**Self-propelled hybrid carriage for cable logging**

**Who needs it, and why**
- Cable-logging contractors on steep ground. They want a radio-controlled carriage that drives itself along standing ropes and recovers braking energy, with no hauling winch at the landing.
- A premium machine: output and safety sell it, but cost still counts.
- 12 a year.

**Work**
- Payload 3,000 kg, lifted at 1 m/s or more; hook reach 80 m.
- Travel to 8 m/s lightly loaded.
- Full load up an 800 m span at 40 % slope, at 4 m/s.
- Full load on pitches of 100 %, up to 50 m long, held safely there.
- Loads pulled in at up to 50° from vertical, in any direction.

**Line it must fit**
- Skyline 22 mm; standing traction rope 12 mm, with at least 8 kN on the downhill side. Hoist rope 12 mm, as contractors stock it.
- The traction rope may meet the body at up to 20°, up or down.
- Intermediate supports hold the skyline by an arm from one side. The carriage passes them without losing the rope.
- Standing ropes are laid in from the side, never cut or threaded.

**Limits**
- With trolleys: 3.2 m long, 0.9 m wide, 1.8 m high.
- Empty mass 1,700 kg.
- 400 V system, which our service crews know; 120 kW for the drives.
- Outdoors, -20 to 40 °C, rain, branches.
- A stop command or a broken stop wire halts and holds both movements; no single fault may defeat this.

**Maker**
- A mid-sized machine builder: machining, fabrication, coating, electrical and hydraulic assembly. Regional foundries, forges, plastics moulders, heat treaters, gear cutters and electronics houses supply the rest.

## Design

**What the line asks of the carriage**

I size the structure for 1,500 kg empty. With 3,000 kg on the hook, the weight is 4,500 × 9.81 = 44 kN. A 40 % slope then needs 44 × sin 21.8° = 16.4 kN of pull, and a 100 % slope needs 44 × sin 45° = 31 kN. The hook hangs 1,380 mm from the near trolley on a 2,320 mm base. On a level line the far trolley therefore carries 0.595 × 29.4 + 7.4 = 25 kN, and the near one 19 kN. A slope moves load towards the uphill trolley. The carriage is rigged with its far end downhill, so 25 kN remains the most.

**Power: a store, not a big engine**

Hauling 20 kN at nearly 5 m/s takes about 100 kW. A diesel of that size would idle most of the cycle and could not take energy back. I use an 18 kW generating set and six 67 V, 22 Ah modules in series: 400 V, 8.8 kWh, 300 A, or 120 kW. The 800 m climb rises 297 m, so it takes 44 kN × 297 m = 13.1 MJ, or 4.3 kWh at 85 % efficiency. That is half the store.

**Gripping a standing rope**

One V-grooved wheel with half a turn of rope is simplest. With 45° grooves and friction of 0.1, the effective friction is 0.1 / sin 22.5° = 0.26. The net pull is then (e^(0.26π) - 1) × 8 kN = 10 kN, far below 31 kN. Three half turns on the driven wheel, led back each time by a counter wheel, give a net pull of 10.7 times the slack tension. The steepest slope needs only 2.9 kN of slack tension.

Both wheels are 450 mm on the rope, 37.5 rope diameters. They are overhung from one side, because an outer bearing would stop the rope being laid in. The price is moment. At peak pull the strands press the driven wheel with about 170 kN and the counter wheel with 135 kN. At the driven wheel, an 8 mm spine plate, a 12 mm seat and a closed frame of three 63 × 20 mm ribs and a bulkhead take this into the body.

The travel motor gives 200 N m continuously and 360 N m at peak. Through 24:1 on a 225 mm radius, with 6 % loss, that is 20 and 36 kN. The 430 N m brake holds 430 × 24 / 0.225 = 46 kN, 1.5 times the steepest load.

**Staying on the skyline past supports**

Each trolley has two sheaves on a rocker, so each sheave carries 12.5 kN at most and both stay on the rope. The rocker turns on a 50 mm pin, overhung from a milled 7075 hanger so that the other side stays open. At 25 kN × 70 mm the pin sees 143 MPa.

A fixed hook under the rope would strike the support's arm. Instead, a six-armed star closes the gap above a shoe. The support pushes the star on by 60°, and a sprung detent sets two arms down again. The shoe's cage swings open to let the skyline in.

At each end of the body, rollers lead the traction rope in. The window in front of the level rollers leaves the rope free to 23°. One upright roller sits in a gate that swings down for rigging.

**Lifting and side pull**

The drum holds 85 m in six layers of twelve turns. At the full radius of 220 mm the load needs 29.4 × 0.22 = 6.5 kN m; the 140 N m motor gives 140 × 50 × 0.94 = 6.6 kN m. The drum's free end runs in a second bearing, on a plate held by three tie bars. A level wind lays the turns. Its rope reaches the outlet sheave at up to about 6°. The groove's 25° flanks admit that, but handbooks advise 4° at most, so the drum must become narrower or the rope's wear be worked out.

A plain hole in the belly would saw through a rope pulled sideways. The rope leaves between two sheaves and four 85 mm rollers, then past two long 70 mm rollers at the mouth.

**One spine, two compartments**

The spine divides the body. Ropes, drum, wheels, engine and battery stand on the door side. Motors, inverters, hydraulics and control box stand in the taller compartment, away from moving rope. Round this goes a frame of 30 × 30 × 3 mm S355 tube, skinned with 2 mm aluminium panels and 3 mm doors.

**Making twelve a year**

Twelve sets pay for no press tools. Plates are laser-cut and welded, tubes sawn and mitred, panels cut and folded. Square plate edges at the hangers and the well would cut riggers' hands, so they are ground to a radius of 2 mm, and sheet edges there to half their thickness. Close bores are cut after welding. Pins, hubs and rollers are turned, most of those that bend or wear in 42CrMo4. Two shapes earn a pattern. A rope wheel from solid would start as a 462 × 118 mm disc of 155 kg, so it is sand cast in 42CrMo4. The dished stars are investment cast in stainless steel.

**Bought units, cables and hoses**

Motors, planetary gearboxes, brakes, inverters, battery modules, generating set, level-wind axis and radiators are bought. Outside the battery case, orange screened cables carry 400 V. Four windows in the spine have edge trim for cables; on a bare plate edge the battery's main leads, with 400 V and up to 300 A, could chafe through. Two force-guided relays in series feed the brake valves, main contactor and safe torque off, and the controller reads both back. A liquid-cooled resistor takes 25 kW once the battery is full.

**Assembly and rigging**

The frame is welded in a jig. Outlet sheaves and rollers go in first, then the battery from the door side. Wheels, drum, engine and tank come down through the roof. Inverters and control box follow, then roof, fairleads, trolleys and the remaining panels. For rigging, cages and gates open without tools; the wheel hood and four rope keepers unscrew.

**Check against the brief**

- Payload 3,000 kg: not shown yet, 6.6 against 6.5 kN m, with little to spare. Losses at the sheaves draw on the motor's peak, which the torque limit named below cuts from 200 to 150 N m on the top layer. That is 32 kN of pull against the load's 29.4 kN. With 80 m out, hook and rope add 0.6 kN, so losses and starting must fit into 7 %; they have to be added up before release.
- Lifting at 1 m/s: met, 1.1 m/s on the lowest layer.
- Reach 80 m: met, with about three turns left on the drum.
- Travel 8 m/s: to be tested. The gearing needs 8,150 rpm at the motor and the gearbox input; their makers must confirm it, or the ratio must change.
- 800 m at 40 % and 4 m/s: met on an even slope, 16.4 kN against 20 kN continuous. A loaded skyline sags and steepens towards its upper end; pull and motor heat there are still to be calculated. Replacing 4.3 kWh takes the 18 kW generator about 14 minutes.
- 100 % pitches: pull and holding force met for 50 m, a safe hold only with the second brake named below. The engine tilts 45° there with the body; its oil supply is to be tested, and the battery can drive the pitch alone. The travel inverter gives its peak for 30 s, some 90 m at 3 m/s. Continuous full-load climbing ends near 50 %.
- Side pull 50°: met on lines of up to 10° slope, missed in some directions on steeper ones. The outlet allows 60° all round from its own axis and 80° straight towards the far end, and the carriage tilts with the line. At 40 % a pull straight downhill needs 50 + 22 = 72° and clears, but one slanting 45° to the side needs 67°, past the 60°, so the well's far corners need rollers too, their place to be worked out. A 100 % pitch would need 95°, past the belly: must the buyer pull loads in there as well?
- Rope sizes: met, the grooves are cut for 22 and 12 mm.
- Rope entry 20°: met, 23°.
- Ropes laid in from the side: met, through 35 mm at the open cages and 18 mm slots in the fairleads. Passing supports: to be tested.
- Size: met, about 2.83 × 0.79 × 1.60 m of 3.2 × 0.9 × 1.8 m.
- Mass: met as drawn. The budget is 1,300 kg, but the assemblies add up to nearer 1,470 kg, which leaves 230 kg for the second brakes and the other additions. They will pass the 1,500 kg I size for; at 1,700 kg the pulls rise by 4 %, to 17.1 kN at 40 % and 32.6 kN at 100 %, still below the motor's 20 and 36 kN.
- 400 V and 120 kW: 6 × 67 V × 300 A just gives both on paper; the module supplier must confirm that current, and the voltage under it.
- -20 to 40 °C, rain and branches: to be tested. Lithium cells must not be charged in frost, so the battery needs a heater; its cooling in 40 °C air is to be worked out.
- Stop function: missed in part. The drives are cut through two channels, but each movement has one brake behind one oil valve. A valve that sticks open leaves that movement unheld. Each needs a second spring-applied brake with its own valve, on the drum and on the driven wheel; place, size, mass and the jolt when both close have to be worked out, and the wheel must stay open to the door side for the rope.
- Cost: not costed.

The trade-offs I accept, and the weak spots still to put right:
- There is no skyline clamp, so the traction rope and travel brake also hold the carriage while it hoists.
- With a full battery, a 100 % descent under load slows to 25 / 31 = 0.8 m/s.
- At full output the 21 litre tank lasts about three and a half hours.
- At the motor's peak, a snag with little rope on the drum would reach 56 kN. Pulled 60° sideways, that would put 21 kN on each ball bearing of a long roller, nearly twice its static rating. So the controller lowers the hoist's torque limit with the layer, from 32 × 0.22 = 7.0 kN m on the top one to 32 × 0.168 = 5.4 kN m on the lowest. The motor then pulls 32 kN at most, and the bearing carries 12 kN, still past its 11.2, and more when the pull slants. The long rollers need stronger bearings, sized for the braked snag below. What the momentum of motor and drum adds in a sudden snag is to be tested. The limit cannot ease a snag while the drum is braked: the present brake slips at 200 × 50 = 10 kN m and the second must hold at least 6.5, so on the lowest layer both give way only above 16.5 / 0.168 = 98 kN. Hoist rope and outlet must be checked for that.
- The gearbox supplier must confirm 170 kN on the output bearings, and the higher load with both travel brakes closed. The second must hold at least 31 kN, so together they slip only above 46 + 31 = 77 kN; the traction rope and the counter wheel must be checked for that too.
- I estimate 310 MPa at one rib end when the travel brake slips, close to S355's yield; it needs strain gauges. If it yields, the wheel that holds the carriage tilts, so this joint must first be strengthened, for both brakes closed.

The model below still lacks the second brakes, the stronger rib joint, the corner rollers, the stronger roller bearings and the battery heater. All of them hold up its release.

design.py (build123d, millimetres) builds the pieces and their assembly, and ends with product, the parts list, where each made piece names the folder of its shop programs. Its other words: bodies: what moves as one, the first standing still; joins: how the copies of a body hold; joints: a tree, each at 0 in the pose drawn; stops: copies that meet at the end of a range; couples: gears, screws, belts and cables; followers: pushed along until they touch; springs: their two ends; cables: drawn only; order: each copy with the way it comes from, and how far; show: about six seconds of the product at work; stands: false if it is held, hung or bolted down; mounted: what a wall, door or bench holds; yearly: how many are made in a year; spec: the ratings, loads, sizes and flows of such a product; drives: what moves each axis; tools: tool points with their payload. Part 1 of 6:

FILE: design.py
"""Self-propelled hybrid timber carriage: it hangs on a skyline and pulls itself along a fixed traction rope.

x runs across the line, y along it from the near end, z up from the belly.
"""

from collections import namedtuple
from math import asin, atan2, cos, degrees, dist, hypot, radians, sin, tan

from build123d import *


# Body
LENGTH, HALF_WIDTH = 2450, 385
TUBE, TUBE_WALL, TUBE_RADIUS = 30, 3, 4
INNER = HALF_WIDTH - TUBE
ROOF, TOWER = 1090, 1225  # tops of the door side and of the tall side
WAIST = 603
WAIST_TOP = WAIST + TUBE
BROW_Y, BROW_Z = 100, 1003  # the clipped upper corner
HULL = [(0, 118), (112, 0), (1590, 0), (1838, 72), (2396, 585), (LENGTH, 735)]
LOW_RING = HULL + [(LENGTH, ROOF), (BROW_Y, ROOF), (0, BROW_Z)]
TALL_RING = HULL + [(LENGTH, TOWER), (0, TOWER)]
TOWER_X = 57
BAY_X = TOWER_X + TUBE
LOWER_POST_Y, VENT_POSTS_Y = 1273, (1248, 1926)
BAY_POSTS_Y = (1140, 1680)
BELLY_TUBES_Y = (120, 1110)
ROOF_TUBES_Y = (BROW_Y, 1640, LENGTH - BROW_Y - TUBE)
SLOPE_TUBES = (10, 40)  # from the foot and from the head of the slope to its cross tubes
GRILLE_END = 540  # from the foot of the slope to the cross tube above its grille

# Panels and doors
SKIN, DOOR_SKIN, SKIN_GAP = 2, 3, 1.5
SKIN_SEAT, BELLY_SEAT = 3, 6  # how deep the tabs lie in the frame; under the belly the screw heads stay inside the rails
TAB_LENGTH, TAB_WIDTH, TAB_THICK, TAB_HOLE = 36, 24, 6, 24
VENT_HOLE, VENT_PITCH = 8, 27
SLOT_WIDTH, SLOT_PITCH = 8, 12  # of the grilles for cooling air
CHIN_LENGTH = 84
DOOR_Y, DOOR_JOINT_Y, VENT_DOOR_Y, DOOR_Z = 14, 1193, 1924, 645
DOOR_X = -HALF_WIDTH - DOOR_SKIN
DOOR_HINGE_X, DOOR_HINGES_Z = DOOR_X - 6, (745, 990)
DOOR_HINGE_HOLES = (17, 24)
DOOR_STEP, DOOR_SLIT = (36, 6), 3  # in the long door's top edge, and under the key switch
REST_SIZE, REST_AT, REST_THICK, REST_SCREW = (40, 54), (-382, 1198), 8, (-9, -14)  # under the joint of the doors
VENT_SCREWS_Z = (683, 805, 927, 1046)
LATCH_Y, LATCHES_Z, CUP_D, CUP_DEPTH = 78, (706, 980), 68, 14
HANDLE_AT, HANDLE_SIZE, HANDLE_WELL, HANDLE_HOLES = (465, 851), (164, 82), (128, 54), (74, 32)
KEY_SWITCH_AT = (1302, 745)
STOP_BUTTON_AT = (220, 900)
FLAP_HINGES_Y, FLAP_HINGE_PITCH, FLAP_HINGE_DROP = (146, 562, 904, 1232), 40, 26
STIFFENERS = {"Upper stiffener": (387, 467, 4, 197), "Lower stiffener": (252, 346, 3, 397), "Tail stiffener": (2099, 857, 2, 162)}  # y, z, screws, pitch
FRONT_PLATE, FRONT_PLATE_X, FRONT_BRACE = 4, (-383, 47), 12
FRONT_BOLTS = [(x, z) for x in (-254, -2) for z in (684, 888)]
RADOME_AT, RADOME_SIZE = (-135, 860), (100, 260, 20)
RADOME_SCREWS = [(x, z) for x in (-40, 40) for z in (-120, -40, 40, 120)]
LUG_X, LUG_THICK, LUG_EYE = 62, 8, (-56, 1005)

# Ropes
ROPE_X, SKYLINE_Z, TRACTION_Z = -20, 1348, 1118
SKYLINE_D, ROPE_D = 22, 12
TRAVEL = 1100  # each way
STOP_LENGTH, STOP_HALF = 120, 35

# Spine
SPINE = 8
SPINE_X = BAY_X - SPINE
HANGER_BULKHEAD, BULKHEAD = 12, 8
BULKHEAD_Z = (610, 1212)
RIB_HEIGHT, RIB_THICK, RIB_LENGTH = 63, 20, 521  # the ribs take the moment of the rope pull, which acts 100 mm off the spine
DRUM_RIBS, WHEEL_RIBS = 140, 162  # from the axis to the inner face
SEAT_THICK, SPIGOT_D, SPINDLE_CIRCLE = 12, 190, 230
SEAT_RIB = 152  # from the travel axis to the rib that closes the frame behind its seat
SEAT_X = SPINE_X - SEAT_THICK
CROSSING, CROSSINGS_AT = (200, 130), [(290, 465), (1540, 610), (2200, 655)]  # where cables pass the spine
LEAD_CROSSING, LEAD_CROSSING_AT = (80, 300), (105, 350)  # where the battery's main leads pass it

# Trolleys
TROLLEYS_Y, PIVOT_Z = (80, 2400), 1420
SHEAVE_D, SHEAVE_TREAD, SHEAVE_WIDTH, SHEAVE_HALF_PITCH = 194, 164, 58, 158
AXLE_RISE = SKYLINE_Z + SKYLINE_D / 2 + SHEAVE_TREAD / 2 - PIVOT_Z
SHEAVE_BEARING, SPACER = (40, 90, 23), 7  # 6308 on the skyline, NJ 308 in the outlet
CHEEK = 12
CHEEK_IN = 1.5 * SPACER + SHEAVE_BEARING[2]
CHEEK_OUT = CHEEK_IN + CHEEK
AXLE_D, AXLE_HOLE = SHEAVE_BEARING[0], 52
PIN_D, PIN_FLOOR, HUB_D = 50, 6, 68
Bush = namedtuple("Bush", "bore d length flange thick")  # the length is under the flange
ROCKER_BUSH, STAR_BUSH, ARM_BUSH = Bush(PIN_D, 55, 30, 65, 2.5), Bush(30, 34, 24, 42, 2), Bush(40, 44, 24, 53, 2)
HUB_ENDS = (-81, 59.25)
COLLAR = (62, 70)
STAR_RADIUS, STAR_HUB, RUNNING_PLAY = 180, (-117.5, -84), 0.25
STAR_END = STAR_HUB[0] - STAR_BUSH.thick - RUNNING_PLAY
CAM_CREST, CAM_HOLLOW, CAM_END = 52, 42, -54
DETENT_X, DETENT_Z, DETENT_LUG_Z, DETENT_D, DETENT_LENGTH, DETENT_NOSE, DETENT_STROKE = -62, 54, 64, 20, 40, 10, 10
CAP_D, CAP_THICK = 62, 14
HANGER_X, HANGER_HEAD, HANGER_TAIL = (90, 165), 80, 40
HANGER_BOLTS = [(x, z) for x in (108, 147) for z in (965, 1110)]
HANGER_BACK = HANGER_X[1] - ROPE_X
RIBS_Y = [TROLLEYS_Y[0] + HANGER_TAIL / 2 + HANGER_BULKHEAD + k * (RIB_LENGTH + BULKHEAD) for k in range(3)]
BULKHEADS_Y = [y + RIB_LENGTH for y in RIBS_Y]
CAGE_LUG_V, CAGE_ARM = 52, 20
CAGE_V = CAGE_LUG_V + CHEEK + RUNNING_PLAY
CAGE_BOSS, CAGE_LOCK, BOSS_D, BOSS_LENGTH, BOSS_SPIGOT = (129, 0), (90, -52), 52, 26, 24
TOE_U, TOE_W = -78, (-203, -175)
SHOE_SIZE = (184, 46, 14)
LOCK_D, LOCK_THREAD, LOCK_PIN_D, LOCK_STROKE, LOCK_NUT = 16, 29, 8, 10, 8  # the index plungers of cages and gates

# Fairleads: slots and a gate open them toward the door side. y runs inward from each one's front yoke
FAIRLEADS_Y = (-FRONT_PLATE, sum(TROLLEYS_Y) + FRONT_PLATE)
ROLLER_D, ROLLER_LENGTH, ROLLER_BEARING = 48, 128, (17, 40, 17.5)  # 3203
ROLLER_PIN_D, ROLLER_PIN_HEAD = ROLLER_BEARING[0], 1.5
ROLLER_SPAN, ROLLER_PLATE = 66, 8  # half the room between the plates
ROLLER_OUT = ROLLER_SPAN + ROLLER_PLATE
UPRIGHT_Y, LEVEL_Y, ROLLER_OFFSET = -35, 45, 31
HALF_CHEEK, YOKE_TOP, YOKE_SLOT = 96, 55, 9
YOKE_Y, YOKE_FOOT = 72, -38  # the rear yoke stands close behind the level rollers, and is welded from behind
YOKE_WINDOW = (18, 28)  # half sizes; the rope stays on the level rollers, clear of the front yoke, to 23 degrees up and down
GATE_HINGE, GATE_LOCK, GATE_EYE, GATE_PIN, GATE_PAD = (-56, -98), (-6, -98), 13, (12, 30), 12
GATE_THICK = GATE_PIN[1] - 2 * RUNNING_PLAY
STOP_PIN = (8, 24)
GATE_STOP = (GATE_HINGE[0] - 2 * GATE_EYE, GATE_HINGE[1] - GATE_EYE - STOP_PIN[0] / 2)  # the open gate lies level on this pin
FAIRLEAD_PAD, FAIRLEAD_PAD_AT = (80, 86), (119, 25)
FAIRLEAD_BOLTS = [(FAIRLEAD_PAD_AT[0] + y, FAIRLEAD_PAD_AT[1] + z) for y in (-22, 22) for z in (-26, 26)]

# Travel drive
WHEEL_PITCH_D, GROOVES, GROOVE_PITCH, GROOVE_HALF_ANGLE = 450, 4, 20, 22.5
UNDERCUT_WIDTH, UNDERCUT_D = 8, 432
WHEEL_D, RIM_ENDS, RIM_BORE, SEAT_DEPTH = WHEEL_PITCH_D + ROPE_D, (-3, 95), 398, 3
WHEEL_Z = TRACTION_Z - WHEEL_PITCH_D / 2
COUNTER_Y, TRACTION_Y = 875, 1365
WEB_X, WEB, FLANGE_SCREWS = ROPE_X - GROOVE_PITCH, 20, 12
KEEPER_D, KEEPER_WALL, KEEPER_GAP, KEEPER_ANGLES, KEEPER_PAD = 20, 3.5, 5, ((200, 270), (270, 340)), 15
TARGET_TEETH, TARGET_TOOTH, TARGET_ROOT, TARGET_TIP, TARGET_THICK = 12, 36, 142, 180, 3  # teeth two sensor faces wide, and gaps wider still
SENSOR_GAP, SENSOR_LENGTH = 3, 120
OUTPUT_PILOT, OUTPUT_CIRCLE, OUTPUT_FLANGE, OUTPUT_FACE = 210, 250, 276, SEAT_X - WEB_X
WHEEL_SEAT_D, SPOT_FACE = OUTPUT_FLANGE + 6, 26
WEB_WINDOW, WEB_WINDOWS = 40, [polar(166, 90 * k + angle) for k in range(4) for angle in (-22.5, 0, 22.5)]
COUNTER_FLANGE, COUNTER_BARREL, COUNTER_BEARING = 20, 136, (70, 110, 25)  # 32014
COUNTER_HUB, COUNTER_COLLAR, COUNTER_SHIM = (-WEB, 90), 9, 1
BRIDGE_X, BRIDGE = BAY_X + RIB_HEIGHT, 10
BOSS_X, BOSS_SEATS = WEB_X + COUNTER_HUB[1] + COUNTER_COLLAR, (110, 100)
BRAKE_X, BRAKE_LENGTH, BRAKE_CIRCLE = 100, 60, 160
FLANGE_X, FLANGE_THICK, FLANGE_SIZE = BRAKE_X + BRAKE_LENGTH, 20, 250
MOTOR_X, MOTOR_PILOT, PILOT_LENGTH, MOTOR_HOLES, MOTOR_FOOT = FLANGE_X + FLANGE_THICK, 130, 4, 105, 14
TRAVEL_MOTOR, HOIST_MOTOR = 160, 120
TRAVEL_RATIO, HOIST_RATIO = 24, 50

# Hoist
DRUM_X, DRUM_AT = ROPE_X - 3, (320, 785)
PAYOUT_RADIUS, DROPLINE = 220, 80000
BARREL_D, BARREL_WALL, DRUM_TURNS = 324, 20, 12
DRUM_PITCH = 12.5  # a new rope may be 4% over its size
DRUM_HALF = DRUM_TURNS * DRUM_PITCH / 2
DRUM_FLANGE_D, DRUM_FLANGE = 520, 20
COVER, COVER_SPIGOT, COVER_SEAT, COVER_PLAY, COVER_HALF, COVER_CIRCLE = 12, 3, 286, 0.2, 152, 340
COVER_X = DRUM_X - DRUM_HALF - DRUM_FLANGE - COVER
TAIL_U, TAIL_RUN, TAIL_END = (BARREL_D + ROPE_D) / 2 + 1, 94, -60
ANCHOR_V, ANCHORS_U, ANCHOR_PITCH, ANCHOR_Z = 200, (-24, 24), 30, (7, 21)
STUB_BEARING, BEARING_DEPTH, BEARING_FLOAT = (50, 90, 28), 4, 2  # sealed 22210; how deep it sits in its housing, and how far it may slide further in
STUB_D, STUB_LENGTH, STUB_SHOULDER = STUB_BEARING[0], 80, 58
BEARING_PLATE_X, BEARING_PLATE, BEARING_HOLES, BEARING_HEIGHT = -168, 12, 55.5, 46
TIE_D, TIE_RADIUS, TIE_ANGLES = 40, 294, (45, 130, 225)
TIE_X = BEARING_PLATE_X + BEARING_PLATE
TIE_LENGTH, SLEEVE_PLAY = SPINE_X - TIE_X, ARM_BUSH.thick + 0.5
PRESSURE_ANGLE, SLEEVE_D, SLEEVE_X, SLEEVE_LENGTH = 75, 52, TIE_X + SLEEVE_PLAY, TIE_LENGTH - 2 * SLEEVE_PLAY
ARM_THICK, PRESSURE_D, PRESSURE_PIN, PRESSURE_PIN_HALF = 12, 60, 12, 62
SPRING_REACH, SPRING_D, SPRING_WIRE, SPRING_FITTED, SPRING_FREE, PILOT_D = 70, 40, 5, 100, 150, 12

# Level wind: two upright rollers lead the rope square onto the drum, one pitch further at each turn
GUIDE_AT, GUIDE_BACK, GUIDE_HALF, WIND_STROKE = (690, 590), 32, 48, DRUM_HALF - DRUM_PITCH / 2
WIND_AT, WIND_SECTION, WIND_LENGTH, WIND_FOOT, WIND_HOLES = (605, 655), 60, 260, 12, (15, 43)
SLIDE_X, SLIDE_SIZE, SLIDE_HOLES = -30, (90, 80), (30, 26)  # from the middle between the rollers

# Outlet: the rope runs only on sheaves and rollers, to 60 degrees in any direction and 80 straight toward the far end or either side
HOOK_Y, OUTLET_Z, OUTLET_TREAD, OUTLET_WIDTH = 1460, 450, 176, 44
OUTLET_RADIUS, OUTLET_D = (OUTLET_TREAD + ROPE_D) / 2, OUTLET_TREAD + 3 * ROPE_D
OUTLET_SHEAVES = [(HOOK_Y - OUTLET_RADIUS + k * (OUTLET_D + 2), OUTLET_Z) for k in (0, 1)]
OUTLET_Y, SHELF_Z, OUTLET_TOP = (BULKHEADS_Y[1] + BULKHEAD, BULKHEADS_Y[2]), 350, 520
GUARD_Z, GUARD_WIDTH = OUTLET_Z + OUTLET_D / 2 + 3, 60
OUTLET_X, SHELF_WIDTH = 2 * ROPE_X - SPINE_X, SPINE_X - ROPE_X - CHEEK_OUT
OUTLET_ROLLER_D, OUTLET_BEARING, OUTLET_WASHER = 85, (30, 72, 19), 2.5  # NJ 306
OUTLET_AXLE, ROLLER_ROOM = SPINE_X - OUTLET_X, 2 * OUTLET_WASHER + 0.4
OUTLET_ROLLER_LENGTH = OUTLET_AXLE - ROLLER_ROOM
OUTLET_ROLLER_X, OUTLET_ROLLER_Y, OUTLET_ROLLER_Z = 50, 1484, 304
END_ROLLERS_AT = [(y, 126) for y in (1300, 1710)]  # across the well, between the wall and the spine
LINER, WELL_Z, WELL_KNEE, WELL_FOOT = 3, 95, 175, 12
WELL_Y, WELL_HALF, WELL_TAIL = (BELLY_TUBES_Y[1] + TUBE, 1815), 230, 185
MOUTH_D, MOUTH_BORE, MOUTH_BEARING, MOUTH_AT = 70, 58, (30, 62, 16), (120, 45)  # the long rollers at the belly; 6206
MOUTH_PLATE, MOUTH_LEG, MOUTH_ARCH, MOUTH_TOP = 8, 32, 88, 135
MOUTH_Y = (WELL_Y[0] + LINER + MOUTH_PLATE, WELL_Y[1] - MOUTH_PLATE)
MOUTH_AXLE = MOUTH_Y[1] - MOUTH_Y[0]
MOUTH_HOLES = [(ROPE_X + side * MOUTH_AT[0], MOUTH_AT[1]) for side in (-1, 1)]
HOOK_TOP, HOOK_D, WEIGHT_D, WEIGHT_HEIGHT = 210, 110, 100, 44
HOOK_SWITCH_AT, WEIGHT_DROP = (HOOK_Y, 240), 450  # the hook lifts the weight this far below its parked place, and stops within 200 mm

# Supply and control
MOUNT_HEIGHT, MOUNT_REACH, BRACKET = 40, 52, 10
ENGINE_X, ENGINE_Y, CRANK_Z = (SPINE_X - INNER) / 2, 1725, 700
ENGINE_FEET_Y, ENGINE_BRACKET_Z, ENGINE_FOOT = (75, 335), 616, 10
BATTERY_LAP, BATTERY_Y, BATTERY_MOUNTS_Y = 20, 620, (-400, 0, 400)
BATTERY_X = ENGINE_X - BATTERY_LAP / 2
BATTERY_Z = TUBE + BRACKET + MOUNT_HEIGHT
MODULES, MODULE_SIZE, MODULE_PITCH, TERMINAL_X, BUSBAR = 6, (300, 150, 190), 152, 120, 4
COLD_PLATE, COLD_BOSS, COLD_BOSSES, SENSE_AT = 10, (30, 35), [(40, 160), (40, 260)], (70, 45)
SOCKET_SIZE, SOCKET_FOOT, PLUG_SIZE = (44, 100), 10, (28, 80)
Case = namedtuple("Case", "width length height flange sheet holes hole gap gasket seam")  # inside the lid; holes across and along; gap round the tray's ends; the squeezed gasket, and its further screws
BATTERY_CASE = Case(306, 960, 260, 36, 3, (SPINE_X - MOUNT_REACH - BATTERY_X, BATTERY_MOUNTS_Y), 11, 3, 2, (-450, -300, -200, -100, 100, 200, 300, 450))
TANK = Case(270, 390, 200, 28, 3, (155, (-160, 160)), 6.6, 0.3, 0, ())
CONTROL_BOX = Case(340, 300, 90, 26, 2, (186, (-105, 105)), 6.6, 3, 2, (0,))
TANK_AT, CONTROL_AT, STANDOFF = (1878, 875), (COUNTER_Y, WHEEL_Z), 105
CONTROL_X = BAY_X + STANDOFF
BOARD_SIZE, BOARD_AT, BOARD_HOLES, BOARD_RISE = (140, 100, 2), (-69, -50), (64, 44), 10
BOARD_TERMINALS, BOARD_LOGIC, BOARD_POWER = (-50, -31, -8, 15, 33, 46), (16, 22), (63, -8)
CONTROLLER_AT, RECEIVER_AT, ENTRY_SIZE = (80, 20), (-85, 80), (264, 30)
Cooler = namedtuple("Cooler", "size holes fan")  # holes: half their pitches; fan: its radius
SMALL_COOLER = Cooler((380, 340), (130, (ROOF - TUBE - WAIST_TOP) / 2 - TAB_HOLE), 152)
LARGE_COOLER = Cooler((420, 420), (130, (GRILLE_END - SLOPE_TUBES[0] - TUBE) / 2 - TAB_HOLE), 192)
RADIATOR_HOLES = SMALL_COOLER.holes
SLOPE_RADIATOR_AT = (ENGINE_X, (SLOPE_TUBES[0] + TUBE + GRILLE_END) / 2)
ENGINE_RADIATOR_AT, DRIVE_RADIATOR_AT, RADIATOR_SEAT = (1522, (ROOF - TUBE + WAIST_TOP) / 2), (1496, 330), 20
BASE, BASE_EDGE = 9, 12  # foot plate of the bought units
Unit = namedtuple("Unit", "size x way spots")
UNITS = {
    "Distribution box": Unit((300, 260), BAY_X, 1, [(310, 260)]),
    "Inverter": Unit((260, 220), BAY_X, 1, [(650, 300)]),
    "Travel inverter": Unit((300, 260), BAY_X, 1, [(970, 280)]),
    "Generator inverter": Unit((260, 220), BAY_X, 1, [(1890, 400)]),
    "Coolant pump": Unit((90, 130), BAY_X, 1, [(1220, 415)]),
    "Hydraulic pack": Unit((240, 280), BAY_X, 1, [(2170, 880)]),
    "Header tank": Unit((220, 150), BAY_X, 1, [(350, 1100)]),
    "Power module": Unit((150, 140), SPINE_X, -1, [(1050, 430)]),
    "Converter": Unit((240, 140), SPINE_X, -1, [(830, 430)]),
    "Buffer battery": Unit((240, 140), SPINE_X, -1, [(530, 430)]),
    "Braking resistor": Unit((260, 220), OUTLET_X - SPINE, -1, [(1290, 255)]),
}
HEADER_DEPTH, FILL_DEPTH, HEADER_CAP = 104, 90, 56  # the header tank stands above both motors, with its cap flush in the roof
DISCONNECT_SIZE, DISCONNECT_AT, STUDS_V = (200, 150), (-15, 175), 43
GASKET_FOAM, SEAM_SPACER, CASE_WASHER = 3, 12, 20
BATTERY_DRAINS, CONTROL_DRAIN, DRAIN_D = [(0, side * 464) for side in (-1, 1)], (0, 72), 6
CASE_EARTH, SPINE_EARTHS = (BATTERY_CASE.holes[0], BATTERY_CASE.seam[-1]), [(1125, 160), (1850, 570)]
RIVET_NUT_D, CLINCH_HOLE = 7, 8.7
CLEARANCE = {3: 3.4, 4: 4.5, 5: 5.5, 6: 6.6, 8: 9, 10: 11, 12: 13.5, 16: 17.5}
PITCH = {4: 0.7, 5: 0.8, 6: 1, 8: 1.25, 10: 1.5, 12: 1.75, 16: 2, 18: 1, 20: 2.5, 22: 1.5, 60: 2}
LOCK_PITCH = 1.5

GROUND_PRESS, TURNED_PRESS = 0.02, 0.04  # interference of the seats for bearings and bushes
SHEAVE_SEAT, ROLLER_SEAT, STAR_SEAT = SHEAVE_BEARING[1] - GROUND_PRESS, ROLLER_BEARING[1] - GROUND_PRESS, STAR_BUSH.d - GROUND_PRESS
COUNTER_SEAT, ROCKER_SEAT = COUNTER_BEARING[1] - TURNED_PRESS, ROCKER_BUSH.d - TURNED_PRESS
OUTLET_SEAT, MOUTH_SEAT = OUTLET_BEARING[1] - GROUND_PRESS, MOUTH_BEARING[1] - GROUND_PRESS

CUT = Mode.SUBTRACT
CENTRE = [(0, 0)]
PX, NX, PY, NY, UP, DOWN = (1, 0, 0), (-1, 0, 0), (0, 1, 0), (0, -1, 0), (0, 0, 1), (0, 0, -1)


# Plane geometry

def polar(radius, angle, centre=(0, 0)):
    return centre[0] + radius * cos(radians(angle)), centre[1] + radius * sin(radians(angle))


def circle_of(d, count, centre=(0, 0), start=0):
    return [polar(d / 2, start + 360 * k / count, centre) for k in range(count)]


def flange_holes(d, centre=(0, 0)):
    return circle_of(d, FLANGE_SCREWS, centre, 180 / FLANGE_SCREWS)


def four(u, v, centre=(0, 0)):
    return [(centre[0] + a * u, centre[1] + b * v) for a in (-1, 1) for b in (-1, 1)]


def shifted(spots, by):
    return [(u + by[0], v + by[1]) for u, v in spots]


def heading(a, b):
    return degrees(atan2(b[1] - a[1], b[0] - a[0]))


def turn(a, b, c):
    return (heading(b, c) - heading(a, b) + 180) % 360 - 180


def moved_left(a, b, c, by):
    half = turn(a, b, c) / 2
    return polar(by / cos(radians(half)), heading(a, b) + half + 90, b)


def inset(corners, by):
    """A counter-clockwise polygon with all its sides moved inward."""
    return [moved_left(corners[k - 1], b, corners[(k + 1) % len(corners)], by) for k, b in enumerate(corners)]


def on_line(a, b, v):
    return a[0] + (b[0] - a[0]) * (v - a[1]) / (b[1] - a[1]), v


def rounded(corners, radius):
    return [(u, v, radius) for u, v in corners]


def rect(u0, u1, v0, v1, radius=0):
    return rounded([(u0, v0), (u1, v0), (u1, v1), (u0, v1)], radius)


def centred(width, height, radius=0, at=(0, 0)):
    return rect(at[0] - width / 2, at[0] + width / 2, at[1] - height / 2, at[1] + height / 2, radius)


def folded(line, thickness, radius):
    """The section of a bent sheet that lies to the left of a line."""
    near, far = [line[0]], [polar(thickness, heading(*line[:2]) + 90, line[0])]
    for a, b, c in zip(line, line[1:], line[2:]):
        radii = (radius + thickness, radius) if turn(a, b, c) > 0 else (radius, radius + thickness)
        near.append((*b, radii[0]))
        far.append((*moved_left(a, b, c, thickness), radii[1]))
    return near + [line[-1], polar(thickness, heading(*line[-2:]) + 90, line[-1])] + far[::-1]


def cog(tip, root, count, width):
    """The section of a straight-sided spline."""
    corners = []
    for k in range(count):
        for radius, side in ((root, -1), (tip, -1), (tip, 1), (root, 1)):
            corners.append(polar(side * width / 2, 360 * k / count + 90, polar(radius, 360 * k / count)))
    return corners


# Features, used inside BuildPart

def outline(corners):
    """A polygon; a third number rounds that corner."""
    with BuildSketch() as sketch:
        Polygon(*[corner[:2] for corner in corners], align=None)
        for corner in corners:
            if len(corner) == 3 and corner[2]:
                fillet(sketch.vertices().sort_by_distance((*corner[:2], 0))[0], corner[2])
    return sketch.sketch


def slab(corners, start, end, plane=Plane.XY, mode=Mode.ADD):
    extrude(plane.offset(start) * outline(corners), amount=end - start, dir=plane.z_dir, mode=mode)


def rod(d, start, end, spots=CENTRE, plane=Plane.XY, mode=Mode.ADD):
    with Locations(*[plane.location * Location((u, v, (start + end) / 2)) for u, v in spots]):
        Cylinder(d / 2, abs(end - start), mode=mode)


def drill(d, spots=CENTRE, start=-300, end=300, plane=Plane.XY):
    rod(d, start, end, spots, plane, CUT)


def window(corners):
    slab(corners, -300, 300, mode=CUT)


def turned(profile, mode=Mode.ADD):
    revolve(Plane.XZ * outline(profile), Axis.Z, mode=mode)


def stepped(steps, bores=(), edge=0.5):
    """A turned profile from (diameter, from, to) steps outside and inside, with its four ends chamfered."""
    def side(run, way):
        points = [(d / 2, z) for d, start, end in run for z in (start, end)]
        (r0, z0), (r1, z1) = points[0], points[-1]
        return [(r0 - way * edge, z0), (r0, z0 + edge), *points[1:-1], (r1, z1 - edge), (r1 - way * edge, z1)]
    return side(steps, 1) + (side(bores, -1)[::-1] if bores else [(0, steps[-1][2]), (0, steps[0][1])])


def blind_thread(d, face, way, depth):
    """A tapped hole on the axis, with the tap drill's run-on and point."""
    core, run_on = (d - PITCH[d]) / 2, depth + 3 * PITCH[d]
    turned([(r, face + way * z) for r, z in [(0, 0), (d / 2, 0), (d / 2, depth), (core, depth), (core, run_on), (0, run_on + core * tan(radians(20)))]], CUT)


def perforate(d, spots):
    drill(d, spots, -5, 8)


# Places

def at(point, way=UP, spin=0):
    """A place whose z points along way."""
    return Plane(point, x_dir=PY if way[0] else PX, z_dir=way).location * Rotation(0, 0, spin)


def across(x, spots=CENTRE, way=PX):
    return [at((x, y, z), way) for y, z in spots]


def lengthwise(y, spots=CENTRE, way=NY):
    return [at((x, y, z), way) for x, z in spots]


def upright(z, spots=CENTRE, way=UP):
    return [at((x, y, z), way) for x, y in spots]


def each(parents, children):
    return [parent * child for parent in parents for child in children]


def member(start, end):
    """The place of a straight tube that runs from start toward end."""
    run = (Vector(end) - Vector(start)).normalized()
    return Plane(start, x_dir=run, z_dir=PX if abs(run.X) < 0.5 else UP).location


# Where panels sit in the frame

LOW_IN, TALL_IN = inset(LOW_RING, TUBE), inset(TALL_RING, TUBE)
WAIST_END, TAIL_FOOT = on_line(*LOW_IN[3:5], WAIST), on_line(*LOW_IN[4:6], WAIST_TOP)
TAIL_TOP = HULL[5][1] + TUBE
HULL_SIDES = [dist(a, b) for a, b in zip(HULL, HULL[1:])]
HULL_TUBES = ["Chin tube", "Belly rail", "Keel tube", "Slope tube", "Tail tube"]
LEFT, RIGHT = (Plane.YZ.offset(-HALF_WIDTH), -1), (Plane.YZ.offset(HALF_WIDTH), 1)  # a plane, and the side that is outside
NEAR, FAR = (Plane.XZ, 1), (Plane.XZ.offset(-LENGTH), -1)
LOW_TOP, TALL_TOP = (Plane.XY.offset(ROOF), 1), (Plane.XY.offset(TOWER), 1)
Opening = namedtuple("Opening", "face corners tubes spots seat", defaults=[SKIN_SEAT])  # tubes: the member along each side
Fixing = namedtuple("Fixing", "face root angle tube depth")


def hull_face(side):
    run = Vector(0, *HULL[side + 1]) - Vector(0, *HULL[side])
    return Plane((0, *HULL[side]), x_dir=PX, z_dir=Vector(PX).cross(run)), -1


def hull_opening(side, start, end, rows, seat=SKIN_SEAT, width=(-INNER, INNER)):
    rails = HULL_TUBES[side]
    return Opening(hull_face(side), [c[:2] for c in rect(*width, start, end)], [None, rails + "-2", None, rails + "-1"],
                   [(x, start + (end - start) * row) for x in width if abs(x) == INNER for row in rows], seat)


def well_strips(name, side, start, seat):
    """Left and right of the opening for the dropline."""
    return {title: hull_opening(side, start, HULL_SIDES[side], [0.15, 0.5, 0.85], seat, width) for title, width in ((name, (-INNER, -WELL_HALF)), (f"Far {name.lower()}", (WELL_HALF, INNER)))}


def box_opening(face, u0, u1, v0, v1, tubes, spots):
    return Opening(face, [c[:2] for c in rect(u0, u1, v0, v1)], tubes, spots)


def lower_opening(face, front, number, waist, spots):
    return Opening(face, [(TUBE, WAIST), *LOW_IN[:2], (LOWER_POST_Y, TUBE), (LOWER_POST_Y, WAIST)],
                   [front, f"Chin tube-{number}", f"Belly rail-{number}", f"Lower post-{number}", waist], spots)


def lower_vent_opening(face, number, waist):
    front = LOWER_POST_Y + TUBE
    return Opening(face, [(front, WAIST), (front, TUBE), *LOW_IN[2:4], WAIST_END],
                   [f"Lower post-{number}", f"Belly rail-{number}", f"Keel tube-{number}", f"Slope tube-{number}", waist],
                   [(y, WAIST) for y in (1328, 1498, 1694, 1920, 2186, 2290)] + [(front, 307), (front, 55), (1503, TUBE), (1705, 70), (1930, 225), (2190, 462)])


OPENINGS = {
    "Flap panel": lower_opening(LEFT, "Front post-1", 1, "Hinge rail-1", [(y, WAIST) for y in (54, 487, 845)] + [(TUBE, 431), (TUBE, 232), (55, 112)]
                                + [(y, TUBE) for y in (256, 656, 1054, 1200)] + [(LOWER_POST_Y, 231), (LOWER_POST_Y, 514)]),
    "Lower vent": lower_vent_opening(LEFT, 1, "Hinge rail-1"),
    "Far lower vent": lower_vent_opening(RIGHT, 2, "Waist rail-1"),
    "Tail side panel": Opening(LEFT, [(VENT_POSTS_Y[1] + TUBE, ROOF - TUBE), (VENT_POSTS_Y[1] + TUBE, WAIST_TOP), TAIL_FOOT, *LOW_IN[5:7]],
                               ["Vent post-2", "Hinge rail-1", "Tail tube-1", "Rear post-1", "Top rail-1"],
                               [(2076, 1060), (2299, 1060), (1956, 953), (2420, 859), (2405, 715), (2311, WAIST_TOP), (1989, WAIST_TOP)]),
    "Tower panel": box_opening(NEAR, BAY_X, INNER, WAIST_TOP, TOWER - TUBE, [None, "Tall front post-1", None, "Tower front post-1"],
                               [(x, z) for x in (BAY_X, INNER) for z in (697, 1141)] + [(INNER, 878), (BAY_X, 995)]),
    "Nose panel": box_opening(NEAR, -INNER, INNER, HULL[0][1], WAIST, [None, "Tall front post-1", None, "Front post-1"], [(x, z) for x in (-INNER, INNER) for z in (316, 572)]),
    "Chin guard": hull_opening(0, CHIN_LENGTH, HULL_SIDES[0], [0.5]),
    "Belly panel": hull_opening(1, BELLY_TUBES_Y[0] + TUBE - HULL[1][0], BELLY_TUBES_Y[1] - HULL[1][0], [0.05, 0.4, 0.95], BELLY_SEAT),
    **well_strips("Belly strip", 1, BELLY_TUBES_Y[1] + TUBE - HULL[1][0], BELLY_SEAT),
    **well_strips("Keel strip", 2, 0, SKIN_SEAT),
    "Slope grille": hull_opening(3, SLOPE_TUBES[0] + TUBE, GRILLE_END, [0.04, 0.96]),
    "Slope panel": hull_opening(3, GRILLE_END + TUBE, HULL_SIDES[3] - SLOPE_TUBES[1], [0.15, 0.85]),
    "Tail strip": hull_opening(4, 0, HULL_SIDES[4], [0.5]),
    "Rear tower panel": box_opening(FAR, BAY_X, INNER, TAIL_TOP, TOWER - TUBE, [None, "Tall rear post-1", None, "Tower rear post-1"], [(x, z) for x in (BAY_X, INNER) for z in (810, 1160)]),
    "Rear panel": box_opening(FAR, -INNER, TOWER_X, TAIL_TOP, BROW_Z, [None, "Tower rear post-1", None, "Rear post-1"], [(x, z) for x in (-INNER, TOWER_X) for z in (810, 950)]),
    "Inverter panel": lower_opening(RIGHT, "Tall front post-1", 2, "Waist rail-1", [(y, z) for y in (170, 650, 1200) for z in (TUBE, WAIST)]),
    "Travel panel": box_opening(RIGHT, TUBE, BAY_POSTS_Y[0], WAIST_TOP, TOWER - TUBE, ["Waist rail-1", None, "Tall rail-1", None], [(y, z) for y in (70, 620, 1100) for z in (WAIST_TOP, TOWER)]),
    "Hoist panel": box_opening(RIGHT, BAY_POSTS_Y[0] + TUBE, BAY_POSTS_Y[1], WAIST_TOP, TOWER - TUBE, ["Waist rail-1", None, "Tall rail-1", None], [(y, z) for y in (1260, 1590) for z in (WAIST_TOP, TOWER)]),
    "Tank panel": Opening(RIGHT, [(BAY_POSTS_Y[1] + TUBE, TOWER - TUBE), (BAY_POSTS_Y[1] + TUBE, WAIST_TOP), TAIL_FOOT, *TALL_IN[5:7]],
                          [None, "Waist rail-1", None, None, "Tall rail-1"], [(y, z) for y in (1750, 2330) for z in (WAIST_TOP, TOWER)]),
    "Front roof": box_opening(LOW_TOP, -INNER, SPINE_X, ROOF_TUBES_Y[0] + TUBE, ROOF_TUBES_Y[1], ["Roof tube-1", None, "Roof tube-2", "Top rail-1"],
                              [(x, y) for x in (-250, 0) for y in ROOF_TUBES_Y[:2]] + [(-INNER, 645), (-INNER, 1130)]),
    "Rear roof": box_opening(LOW_TOP, -INNER, SPINE_X, ROOF_TUBES_Y[1] + TUBE, ROOF_TUBES_Y[2], ["Roof tube-2", None, "Roof tube-3", "Top rail-1"],
                             [(x, y) for x in (-300, 30) for y in ROOF_TUBES_Y[1:]]),
    "Tower roof": box_opening(TALL_TOP, BAY_X, INNER, TUBE, LENGTH - TUBE, [None, "Tall rail-1", None, "Tower rail-1"], [(x, y) for x in (BAY_X, INNER) for y in (190, 1000, 1620, 2290)]),
}


def fixings(opening):
    """A tab for each spot, on the nearest side that has a tube."""
    sides = [side for side in zip(opening.corners, opening.corners[1:] + opening.corners[:1], opening.tubes) if side[2]]
    found = []
    for spot in opening.spots:
        feet = [(polar(min(max(dist(a, spot) * cos(radians(heading(a, spot) - heading(a, b))), 0), dist(a, b)), heading(a, b), a), heading(a, b) + 90, tube) for a, b, tube in sides]
        found.append(Fixing(opening.face, *min(feet, key=lambda foot: dist(foot[0], spot)), opening.seat))
    return found


def hole_of(fixing):
    return polar(TAB_HOLE, fixing.angle, fixing.root)


def sunk(face, depth, thickness, spot=(0, 0), angle=0):
    """The place of a flat piece whose outer side lies so deep under a face of the frame."""
    plane, side = face
    return plane.location * Location((*spot, -depth - thickness if side > 0 else depth), angle)


def screw_on(face, depth, spot):
    plane, side = face
    return plane.location * Location((*spot, -side * depth)) * Rotation(0 if side > 0 else 180, 0, 0)


PANEL_FIXINGS = [fixing for opening in OPENINGS.values() for fixing in fixings(opening)]
VENT_FIXINGS = [Fixing(LEFT, (y, z), 180, f"Vent post-{k + 1}", 0) for k, y in enumerate(VENT_POSTS_Y) for z in VENT_SCREWS_Z]
RADIATOR_FIXINGS = [Fixing(LEFT, (ENGINE_RADIATOR_AT[0] + side * RADIATOR_HOLES[0], z), angle, tube, RADIATOR_SEAT)
                    for side in (-1, 1) for z, angle, tube in ((WAIST_TOP, 90, "Hinge rail-1"), (ROOF - TUBE, -90, "Top rail-1"))]
RADIATOR_FIXINGS += [Fixing(hull_face(3), (SLOPE_RADIATOR_AT[0] + side * LARGE_COOLER.holes[0], along), angle, tube, RADIATOR_SEAT)
                     for side in (-1, 1) for along, angle, tube in ((SLOPE_TUBES[0] + TUBE, 90, "Cross tube-4"), (GRILLE_END, -90, "Cross tube-7"))]
FIXINGS = PANEL_FIXINGS + VENT_FIXINGS + RADIATOR_FIXINGS

# Hole patterns that two pieces share
WHEELS_AT = [(COUNTER_Y, WHEEL_Z), (TRACTION_Y, WHEEL_Z)]
DRIVES_AT = [WHEELS_AT[1], DRUM_AT]
KEEPERS_AT = [polar((WHEEL_D + KEEPER_D) / 2 + KEEPER_GAP, angle, wheel) for wheel, angles in zip(WHEELS_AT, KEEPER_ANGLES) for angle in angles]
WHEEL_SENSOR_AT = polar((TARGET_ROOT + TARGET_TIP) / 2, 0, WHEELS_AT[0])  # the rope alone turns the counter wheel, so it shows any slip of the driven one
TARGET_HOLES = circle_of(OUTPUT_CIRCLE, 4, start=30)
TIES = [polar(TIE_RADIUS, angle) for angle in TIE_ANGLES]
ARM_PIVOT = polar(TIE_RADIUS, TIE_ANGLES[0], DRUM_AT)
ARM_END = polar(PAYOUT_RADIUS + (ROPE_D + PRESSURE_D) / 2, 180 - PRESSURE_ANGLE, (TIES[0][0], -TIES[0][1]))  # from the pivot, seen from the door side
ANCHOR_HOLES = [(u, ANCHOR_V + side * ANCHOR_PITCH / 2) for u in ANCHORS_U for side in (-1, 1)]
COVER_HOLES = circle_of(COVER_CIRCLE, 4, start=45)
FLAP_RAIL_HOLES = [(y + side * FLAP_HINGE_PITCH / 2, WAIST + TUBE / 2) for y in FLAP_HINGES_Y for side in (-1, 1)]
FLAP_PANEL_HOLES = [(y, WAIST - FLAP_HINGE_DROP) for y, _ in FLAP_RAIL_HOLES]
DOOR_LEAF_HOLES, VENT_LEAF_HOLES = ([(DOOR_JOINT_Y + side * DOOR_HINGE_HOLES[0], z + rise * DOOR_HINGE_HOLES[1]) for z in DOOR_HINGES_Z for rise in (-1, 1)] for side in (-1, 1))
LATCHES = [(LATCH_Y, z) for z in LATCHES_Z]
STIFFENER_HOLES = {name: [(y + k * pitch, z) for k in range(count)] for name, (y, z, count, pitch) in STIFFENERS.items()}
HOOD_Y, HOOD_X, HOOD_TOP = (COUNTER_Y - 215, TRACTION_Y + 215), -135, 1134  # the hood comes off for rigging, and at work keeps the rope in the grooves
HOOD_HOLES = [(HOOD_X - 18, y) for y in (HOOD_Y[0] + 30, sum(HOOD_Y) / 2, HOOD_Y[1] - 30)]
ROOF_OPENING = (HOOD_X + 5, HOOD_Y[0] + 10, HOOD_Y[1] - 10)  # its door side and its ends
MODULES_Y = [(k - (MODULES - 1) / 2) * MODULE_PITCH for k in range(MODULES)]
MODULE_HOLES = [(x, y) for y in MODULES_Y for x in (-100, 100)]
BOX_UNIT_HOLES = [(u + side * 40, v) for u, v in (CONTROLLER_AT, RECEIVER_AT) for side in (-1, 1)]
FILLER_AT, FILLER_D, FILLER_LENGTH, FILLER_THREAD, CAP_RIM, EXHAUST_AT = (-60, 150), 60, 170, 16, 76, (ENGINE_X, 935)


def case_holes(case, centre=(0, 0)):
    return shifted([(side * case.holes[0], v) for side in (-1, 1) for v in case.holes[1]], centre)


def seam_holes(case):
    return [(side * case.holes[0], v) for side in (-1, 1) for v in case.seam]


def brim_top(case):
    return 2 * case.sheet + case.gasket


def base_holes(size, centre=(0, 0)):
    return four(size[0] / 2 - BASE_EDGE, size[1] / 2 - BASE_EDGE, centre)


def unit_holes(*names):
    return [hole for name in names for spot in UNITS[name].spots for hole in base_holes(UNITS[name].size, spot)]


HOLDING_HOLE = 6.6  # for screwing wide blanks to the mill's plate
HOLDING = {"Gearbox seat": circle_of(SPINDLE_CIRCLE, 4), "Web": circle_of(OUTPUT_CIRCLE, 4), "Rope wheel": circle_of(340, 4, start=45), "Rocker cheek": [(-56, 0), (56, 0)],
           "Drum flange": circle_of(400, 4, start=45), "Drum cover": circle_of(220, 4), "Motor flange": circle_of(220, 4)}
STANDOFF_HOLES = case_holes(CONTROL_BOX, CONTROL_AT) + four(*RADIATOR_HOLES, DRIVE_RADIATOR_AT)


# The welded frame

def square_tube(length, start=0, end=0):
    """30 x 30 x 3 along x, with mitred ends: a positive start angle shortens its +y side, a positive end angle lengthens it."""
    a, b, half = tan(radians(start)) * TUBE, tan(radians(end)) * TUBE, TUBE / 2
    with BuildPart() as tube:
        with BuildSketch(Plane.YZ.offset(-TUBE)):
            RectangleRounded(TUBE, TUBE, TUBE_RADIUS)
            RectangleRounded(TUBE - 2 * TUBE_WALL, TUBE - 2 * TUBE_WALL, TUBE_RADIUS - TUBE_WALL, mode=CUT)
        extrude(amount=length + 2 * TUBE)
        slab([(-a, -TUBE), (length - b, -TUBE), (length + b, TUBE), (a, TUBE)], -half - 1, half + 1, mode=Mode.INTERSECT)
    return tube.part


def ring_cut(ring, side):
    """Length and mitres of one side of a ring."""
    a, b, c, d = (inset(ring, TUBE / 2)[(side + k) % len(ring)] for k in (-1, 0, 1, 2))
    return dist(b, c), turn(a, b, c) / 2, -turn(b, c, d) / 2


def ring_place(ring, side, x):
    line = inset(ring, TUBE / 2)
    return member((x, *line[side]), (x, *line[(side + 1) % len(ring)]))


WAIST_CUT = (on_line(*LOW_IN[4:6], WAIST + TUBE / 2)[0] - TUBE, 0, 90 - heading(*HULL[4:6]))
CUTS = {
    **{name: ring_cut(LOW_RING, k) for k, name in enumerate(HULL_TUBES + ["Rear post", "Top rail", "Brow tube", "Front post"])},
    **{name: ring_cut(TALL_RING, k) for k, name in enumerate(["Tall rear post", "Tall rail", "Tall front post"], 5)},
    "Waist rail": WAIST_CUT,
    "Hinge rail": WAIST_CUT,
    "Cross tube": (2 * INNER, 0, 0),
    "Lower post": (WAIST - TUBE, 0, 0),
    "Vent post": (ROOF - TUBE - WAIST_TOP, 0, 0),
    "Bay post": (TOWER - TUBE - WAIST_TOP, 0, 0),
    "Tower front post": (TOWER - WAIST_TOP, 0, 0),
    "Tower rear post": (TOWER - TAIL_TOP, 0, 0),
    "Tower rail": (LENGTH - 2 * TUBE, 0, 0),
    "Tower tube": (INNER - BAY_X, 0, 0),
    "Roof tube": (INNER + SPINE_X, 0, 0),
}


def make_frame_tube(name):
    return square_tube(*CUTS[name])


def make_hinge_rail():
    with BuildPart() as rail:
        add(square_tube(*WAIST_CUT))
        drill(RIVET_NUT_D, [(y - TUBE, 0) for y, _ in FLAP_RAIL_HOLES], -TUBE, 0)
    return rail.part


def make_tab():
    """Drilled and tapped on the welded frame, with its panel as the template."""
    with BuildPart() as tab:
        slab([(0, -TAB_WIDTH / 2), (TAB_LENGTH, -TAB_WIDTH / 2, 6), (TAB_LENGTH, TAB_WIDTH / 2, 6), (0, TAB_WIDTH / 2)], 0, TAB_THICK)
        drill(6, [(TAB_HOLE, 0)])
    return tab.part


SPINE_WINDOWS = [  # y and z from and to: they save weight, and pass cables, hoses, cooling air and the keys for the outlet sheaves
    (200, 420, 170, 340), (670, 970, 45, 148), (560, 740, 220, 340), (860, 1080, 195, 340), (495, 600, 730, 850), (190, 470, 957, 1020), (760, 1100, 530, 610), (280, 560, 45, 120),
    (450, 610, 412, 476), (750, 910, 412, 476), (670, 770, 840, 970), (1200, 1320, 560, 690), (1300, 1650, 385, 500), (1565, 1665, 860, 1030), (1805, 1975, 330, 470), (2090, 2250, 790, 970),
    (1790, 1900, 215, 280), (2035, 2115, 400, 570), (1890, 2010, 525, 600),
]
FAN_SLOTS = [centred(10, 150, 4, (y, 255)) for y in range(1375, 1618, 22)]  # a grille between the well and the fan

SPINE_TOES = [  # side of the hull, and where they start along it
    (1, BELLY_TUBES_Y[0] + TUBE - HULL[1][0]), (1, BELLY_TUBES_Y[1] - TUBE - HULL[1][0]), (3, SLOPE_TUBES[0] + TUBE), (3, GRILLE_END - TUBE), (3, GRILLE_END + TUBE),
    (3, HULL_SIDES[3] - SLOPE_TUBES[1] - 2 * TUBE),
]


def toe(side, along):
    """It locates the spine against a cross tube, and lengthens the weld."""
    way = heading(*HULL[side:side + 2])
    return [polar(v, way + 90, polar(u, way, HULL[side])) for u, v in ((along, TUBE / 2), (along + TUBE, TUBE / 2), (along + TUBE, TUBE + 5), (along, TUBE + 5))]


def make_spine():
    with BuildPart() as spine:
        slab(TALL_IN, 0, SPINE)
        for side, along in SPINE_TOES:
            slab(toe(side, along), 0, SPINE)
        window(rect(*WELL_Y, -50, WELL_Z))
        for spot in CROSSINGS_AT:
            window(centred(*CROSSING, 30, spot))
        window(centred(*LEAD_CROSSING, 30, LEAD_CROSSING_AT))
        for sizes in SPINE_WINDOWS:
            window(rect(*sizes, 30))
        window(rect(GUIDE_AT[0] - 44, GUIDE_AT[0] + 30, GUIDE_AT[1] - 84, GUIDE_AT[1] + 82, 8))
        for slot in FAN_SLOTS:
            window(slot)
        drill(SPIGOT_D + 2, DRIVES_AT)
        drill(BOSS_SEATS[0] + 0.6, WHEELS_AT[:1])
        drill(CLEARANCE[16], [hole for spot in DRIVES_AT for hole in flange_holes(SPINDLE_CIRCLE, spot)] + shifted(TIES, DRUM_AT) + END_ROLLERS_AT)
        drill(6, unit_holes(*list(UNITS)[:-1]) + case_holes(TANK, TANK_AT) + STANDOFF_HOLES)
        drill(8, four(*WIND_HOLES, WIND_AT))
        drill(CLEARANCE[6], SPINE_EARTHS)
        drill(CLEARANCE[12], KEEPERS_AT)
        drill(18, [WHEEL_SENSOR_AT])
    return spine.part


def bulkhead_outline(horn=()):
    return [(BAY_X, BULKHEAD_Z[0]), (INNER, BULKHEAD_Z[0]), (INNER, BULKHEAD_Z[1]), *horn, (BAY_X, BULKHEAD_Z[1])]


def make_hanger_bulkhead():
    """Its horn stands out of the roof and braces the hanger's back."""
    back = HANGER_X[1]
    with BuildPart() as plate:
        slab(bulkhead_outline([(back + 80, BULKHEAD_Z[1]), (back + 80, 1240), (back, 1325), (back, BULKHEAD_Z[1])]), 0, HANGER_BULKHEAD)
        window(rect(130, 320, 650, 925, 40))
        window(rect(205, 320, 975, 1165, 40))
        drill(CLEARANCE[16], HANGER_BOLTS)
    return plate.part


def bulkhead(knee=()):
    with BuildPart() as plate:
        slab(bulkhead_outline()[1:] + list(knee or bulkhead_outline()[:1]), 0, BULKHEAD)
        window(rect(205, 330, 645, 895, 40))
        window(rect(160, 330, 935, 1175, 40))
    return plate.part


def make_bulkhead():
    return bulkhead()


def make_outlet_bulkhead():
    """Its knee reaches down behind the arm that carries the outlet."""
    return bulkhead([(BAY_X, SHELF_Z), (BAY_X + 30, SHELF_Z), (225, BULKHEAD_Z[0], 30)])


def make_rib():
    with BuildPart() as rib:
        slab(rect(0, RIB_HEIGHT, 0, RIB_LENGTH), 0, RIB_THICK)
    return rib.part


def make_bridge():
    with BuildPart() as plate:
        slab(centred(170, 2 * (WHEEL_RIBS + RIB_THICK), 8), 0, BRIDGE)
        drill(BOSS_SEATS[1] + 0.6)
    return plate.part


def make_axle_boss():
    length = BRIDGE_X + BRIDGE - BOSS_X
    with BuildPart() as boss:
        turned(stepped([(BOSS_SEATS[0] + 14, 0, SPINE_X - BOSS_X), (BOSS_SEATS[0], SPINE_X - BOSS_X, length - BRIDGE), (BOSS_SEATS[1], length - BRIDGE, length)], [(COUNTER_BEARING[0], 0, length)], 1))
    return boss.part


def seat_holes():
    drill(SPIGOT_D)
    drill(CLEARANCE[16], flange_holes(SPINDLE_CIRCLE))
    drill(HOLDING_HOLE, HOLDING["Gearbox seat"])


def make_gearbox_seat():
    """For the drum, which also has a bearing at its free end."""
    with BuildPart() as seat:
        rod(OUTPUT_FLANGE, 0, SEAT_THICK)
        seat_holes()
    return seat.part


def make_travel_seat():
    """Its edges are welded over the two long ribs, the bulkhead and the seat rib, so that the moment of the overhung wheel crosses no bare plate."""
    half = WHEEL_RIBS + RIB_THICK / 2
    with BuildPart() as seat:
        slab(rect(BULKHEADS_Y[1] - TRACTION_Y, SEAT_RIB + RIB_THICK / 2, -half, half, 30), 0, SEAT_THICK)
        seat_holes()
    return seat.part


def make_seat_rib():
    with BuildPart() as rib:
        slab(rect(-WHEEL_RIBS, WHEEL_RIBS, 0, RIB_HEIGHT), 0, RIB_THICK)
    return rib.part


def make_keeper_pad():
    with BuildPart() as pad:
        rod(40, 0, KEEPER_PAD)
        drill(12)
    return pad.part


def make_fairlead_pad():
    with BuildPart() as pad:
        slab(centred(*FAIRLEAD_PAD, 6, FAIRLEAD_PAD_AT), 0, SPINE_X - ROPE_X - ROLLER_OUT)
        drill(12, FAIRLEAD_BOLTS)
    return pad.part


def make_mount_bracket():
    with BuildPart() as bracket:
        slab([(0, -35), (MOUNT_REACH + 28, -35, 20), (MOUNT_REACH + 28, 35, 20), (0, 35)], 0, BRACKET)
        drill(CLEARANCE[10], [(MOUNT_REACH, 0)])
    return bracket.part


def make_door_rest():
    """The head of its screw catches the long door if the hinges sag."""
    with BuildPart() as rest:
        slab(centred(*REST_SIZE, 6), 0, REST_THICK)
        drill(5, [REST_SCREW])
    return rest.part


def make_front_brace():
    with BuildPart() as brace:
        slab(rect(-INNER, TOWER_X, WAIST_TOP, BROW_Z - 8), 0, FRONT_BRACE)
        window(rect(-225, -35, 670, 940, 20))
        window(rect(-195, -75, 900, 1000))
        window(rect(-335, -280, 670, 960, 20))
        drill(12, FRONT_BOLTS)
    return brace.part


def make_tow_lug():
    with BuildPart() as lug:
        slab([(0, -72), (0, 44), (-92, 30, 26), (-92, -24, 26)], 0, LUG_THICK)
        drill(36, [(LUG_EYE[0], 0)])
    return lug.part


COVER_LINE = [(OUTLET_Y[1] + BULKHEAD, SHELF_Z), (MOUTH_Y[1], MOUTH_TOP)]  # the well's far end


def make_outlet_wall():
    front, (rear, top), (tail, knee) = WELL_Y[0] + LINER, *COVER_LINE
    with BuildPart() as wall:
        slab([(front, WELL_Z), (tail + 14, WELL_Z, 4), (tail + 14, knee), (rear + 14, top), (rear + 14, top + 40, 10), (front, top + 40, 10)], 0, SPINE)
        window(centred(190, 150, 30, shifted(UNITS["Braking resistor"].spots, (0, 5))[0]))
        drill(6, unit_holes("Braking resistor"))
        drill(CLEARANCE[16], END_ROLLERS_AT)
        drill(18.5, [HOOK_SWITCH_AT])
    return wall.part


def funnel_line(side):
    """From under the wall or the spine, over the long roller, down to the edge of the belly's opening."""
    level = WELL_Z - LINER
    return [((OUTLET_X, SPINE_X)[side > 0], level), (side * WELL_KNEE, level), (side * WELL_HALF, WELL_FOOT)]


def funnel(side):
    """It keeps branches out of the machinery. Its edge rises with the keel."""
    line, front = funnel_line(side), WELL_Y[0] + LINER
    (x, knee), drop = line[1], line[1][1] - WELL_FOOT
    flare = Plane((x, 0, knee), x_dir=PY, z_dir=Vector(PY).cross(Vector(line[2][0] - x, 0, -drop)))
    width, rise = dist(*line[1:]), (WELL_Y[1] - HULL[2][0]) * tan(radians(heading(*HULL[2:4]))) / drop
    with BuildPart() as sheet:
        slab(folded(line[::side], LINER, LINER), -WELL_Y[1], -front, Plane.XZ)
        slab([(HULL[2][0], width), (WELL_Y[1], width * (1 - rise)), (WELL_Y[1], width)], -2 * LINER, 2 * LINER, flare, CUT)
    return sheet.part


def make_well_front():
    half, knee, wall = WELL_HALF + 2 * LINER, WELL_KNEE + LINER, OUTLET_X - SPINE
    with BuildPart() as plate:
        slab([(-half, WELL_FOOT - 4), (half, WELL_FOOT - 4), (knee, WELL_Z), (SPINE_X, WELL_Z), (SPINE_X, SHELF_Z), (wall, SHELF_Z), (wall, WELL_Z), (-knee, WELL_Z)], 0, LINER)
        drill(CLEARANCE[12], MOUTH_HOLES)
    return plate.part
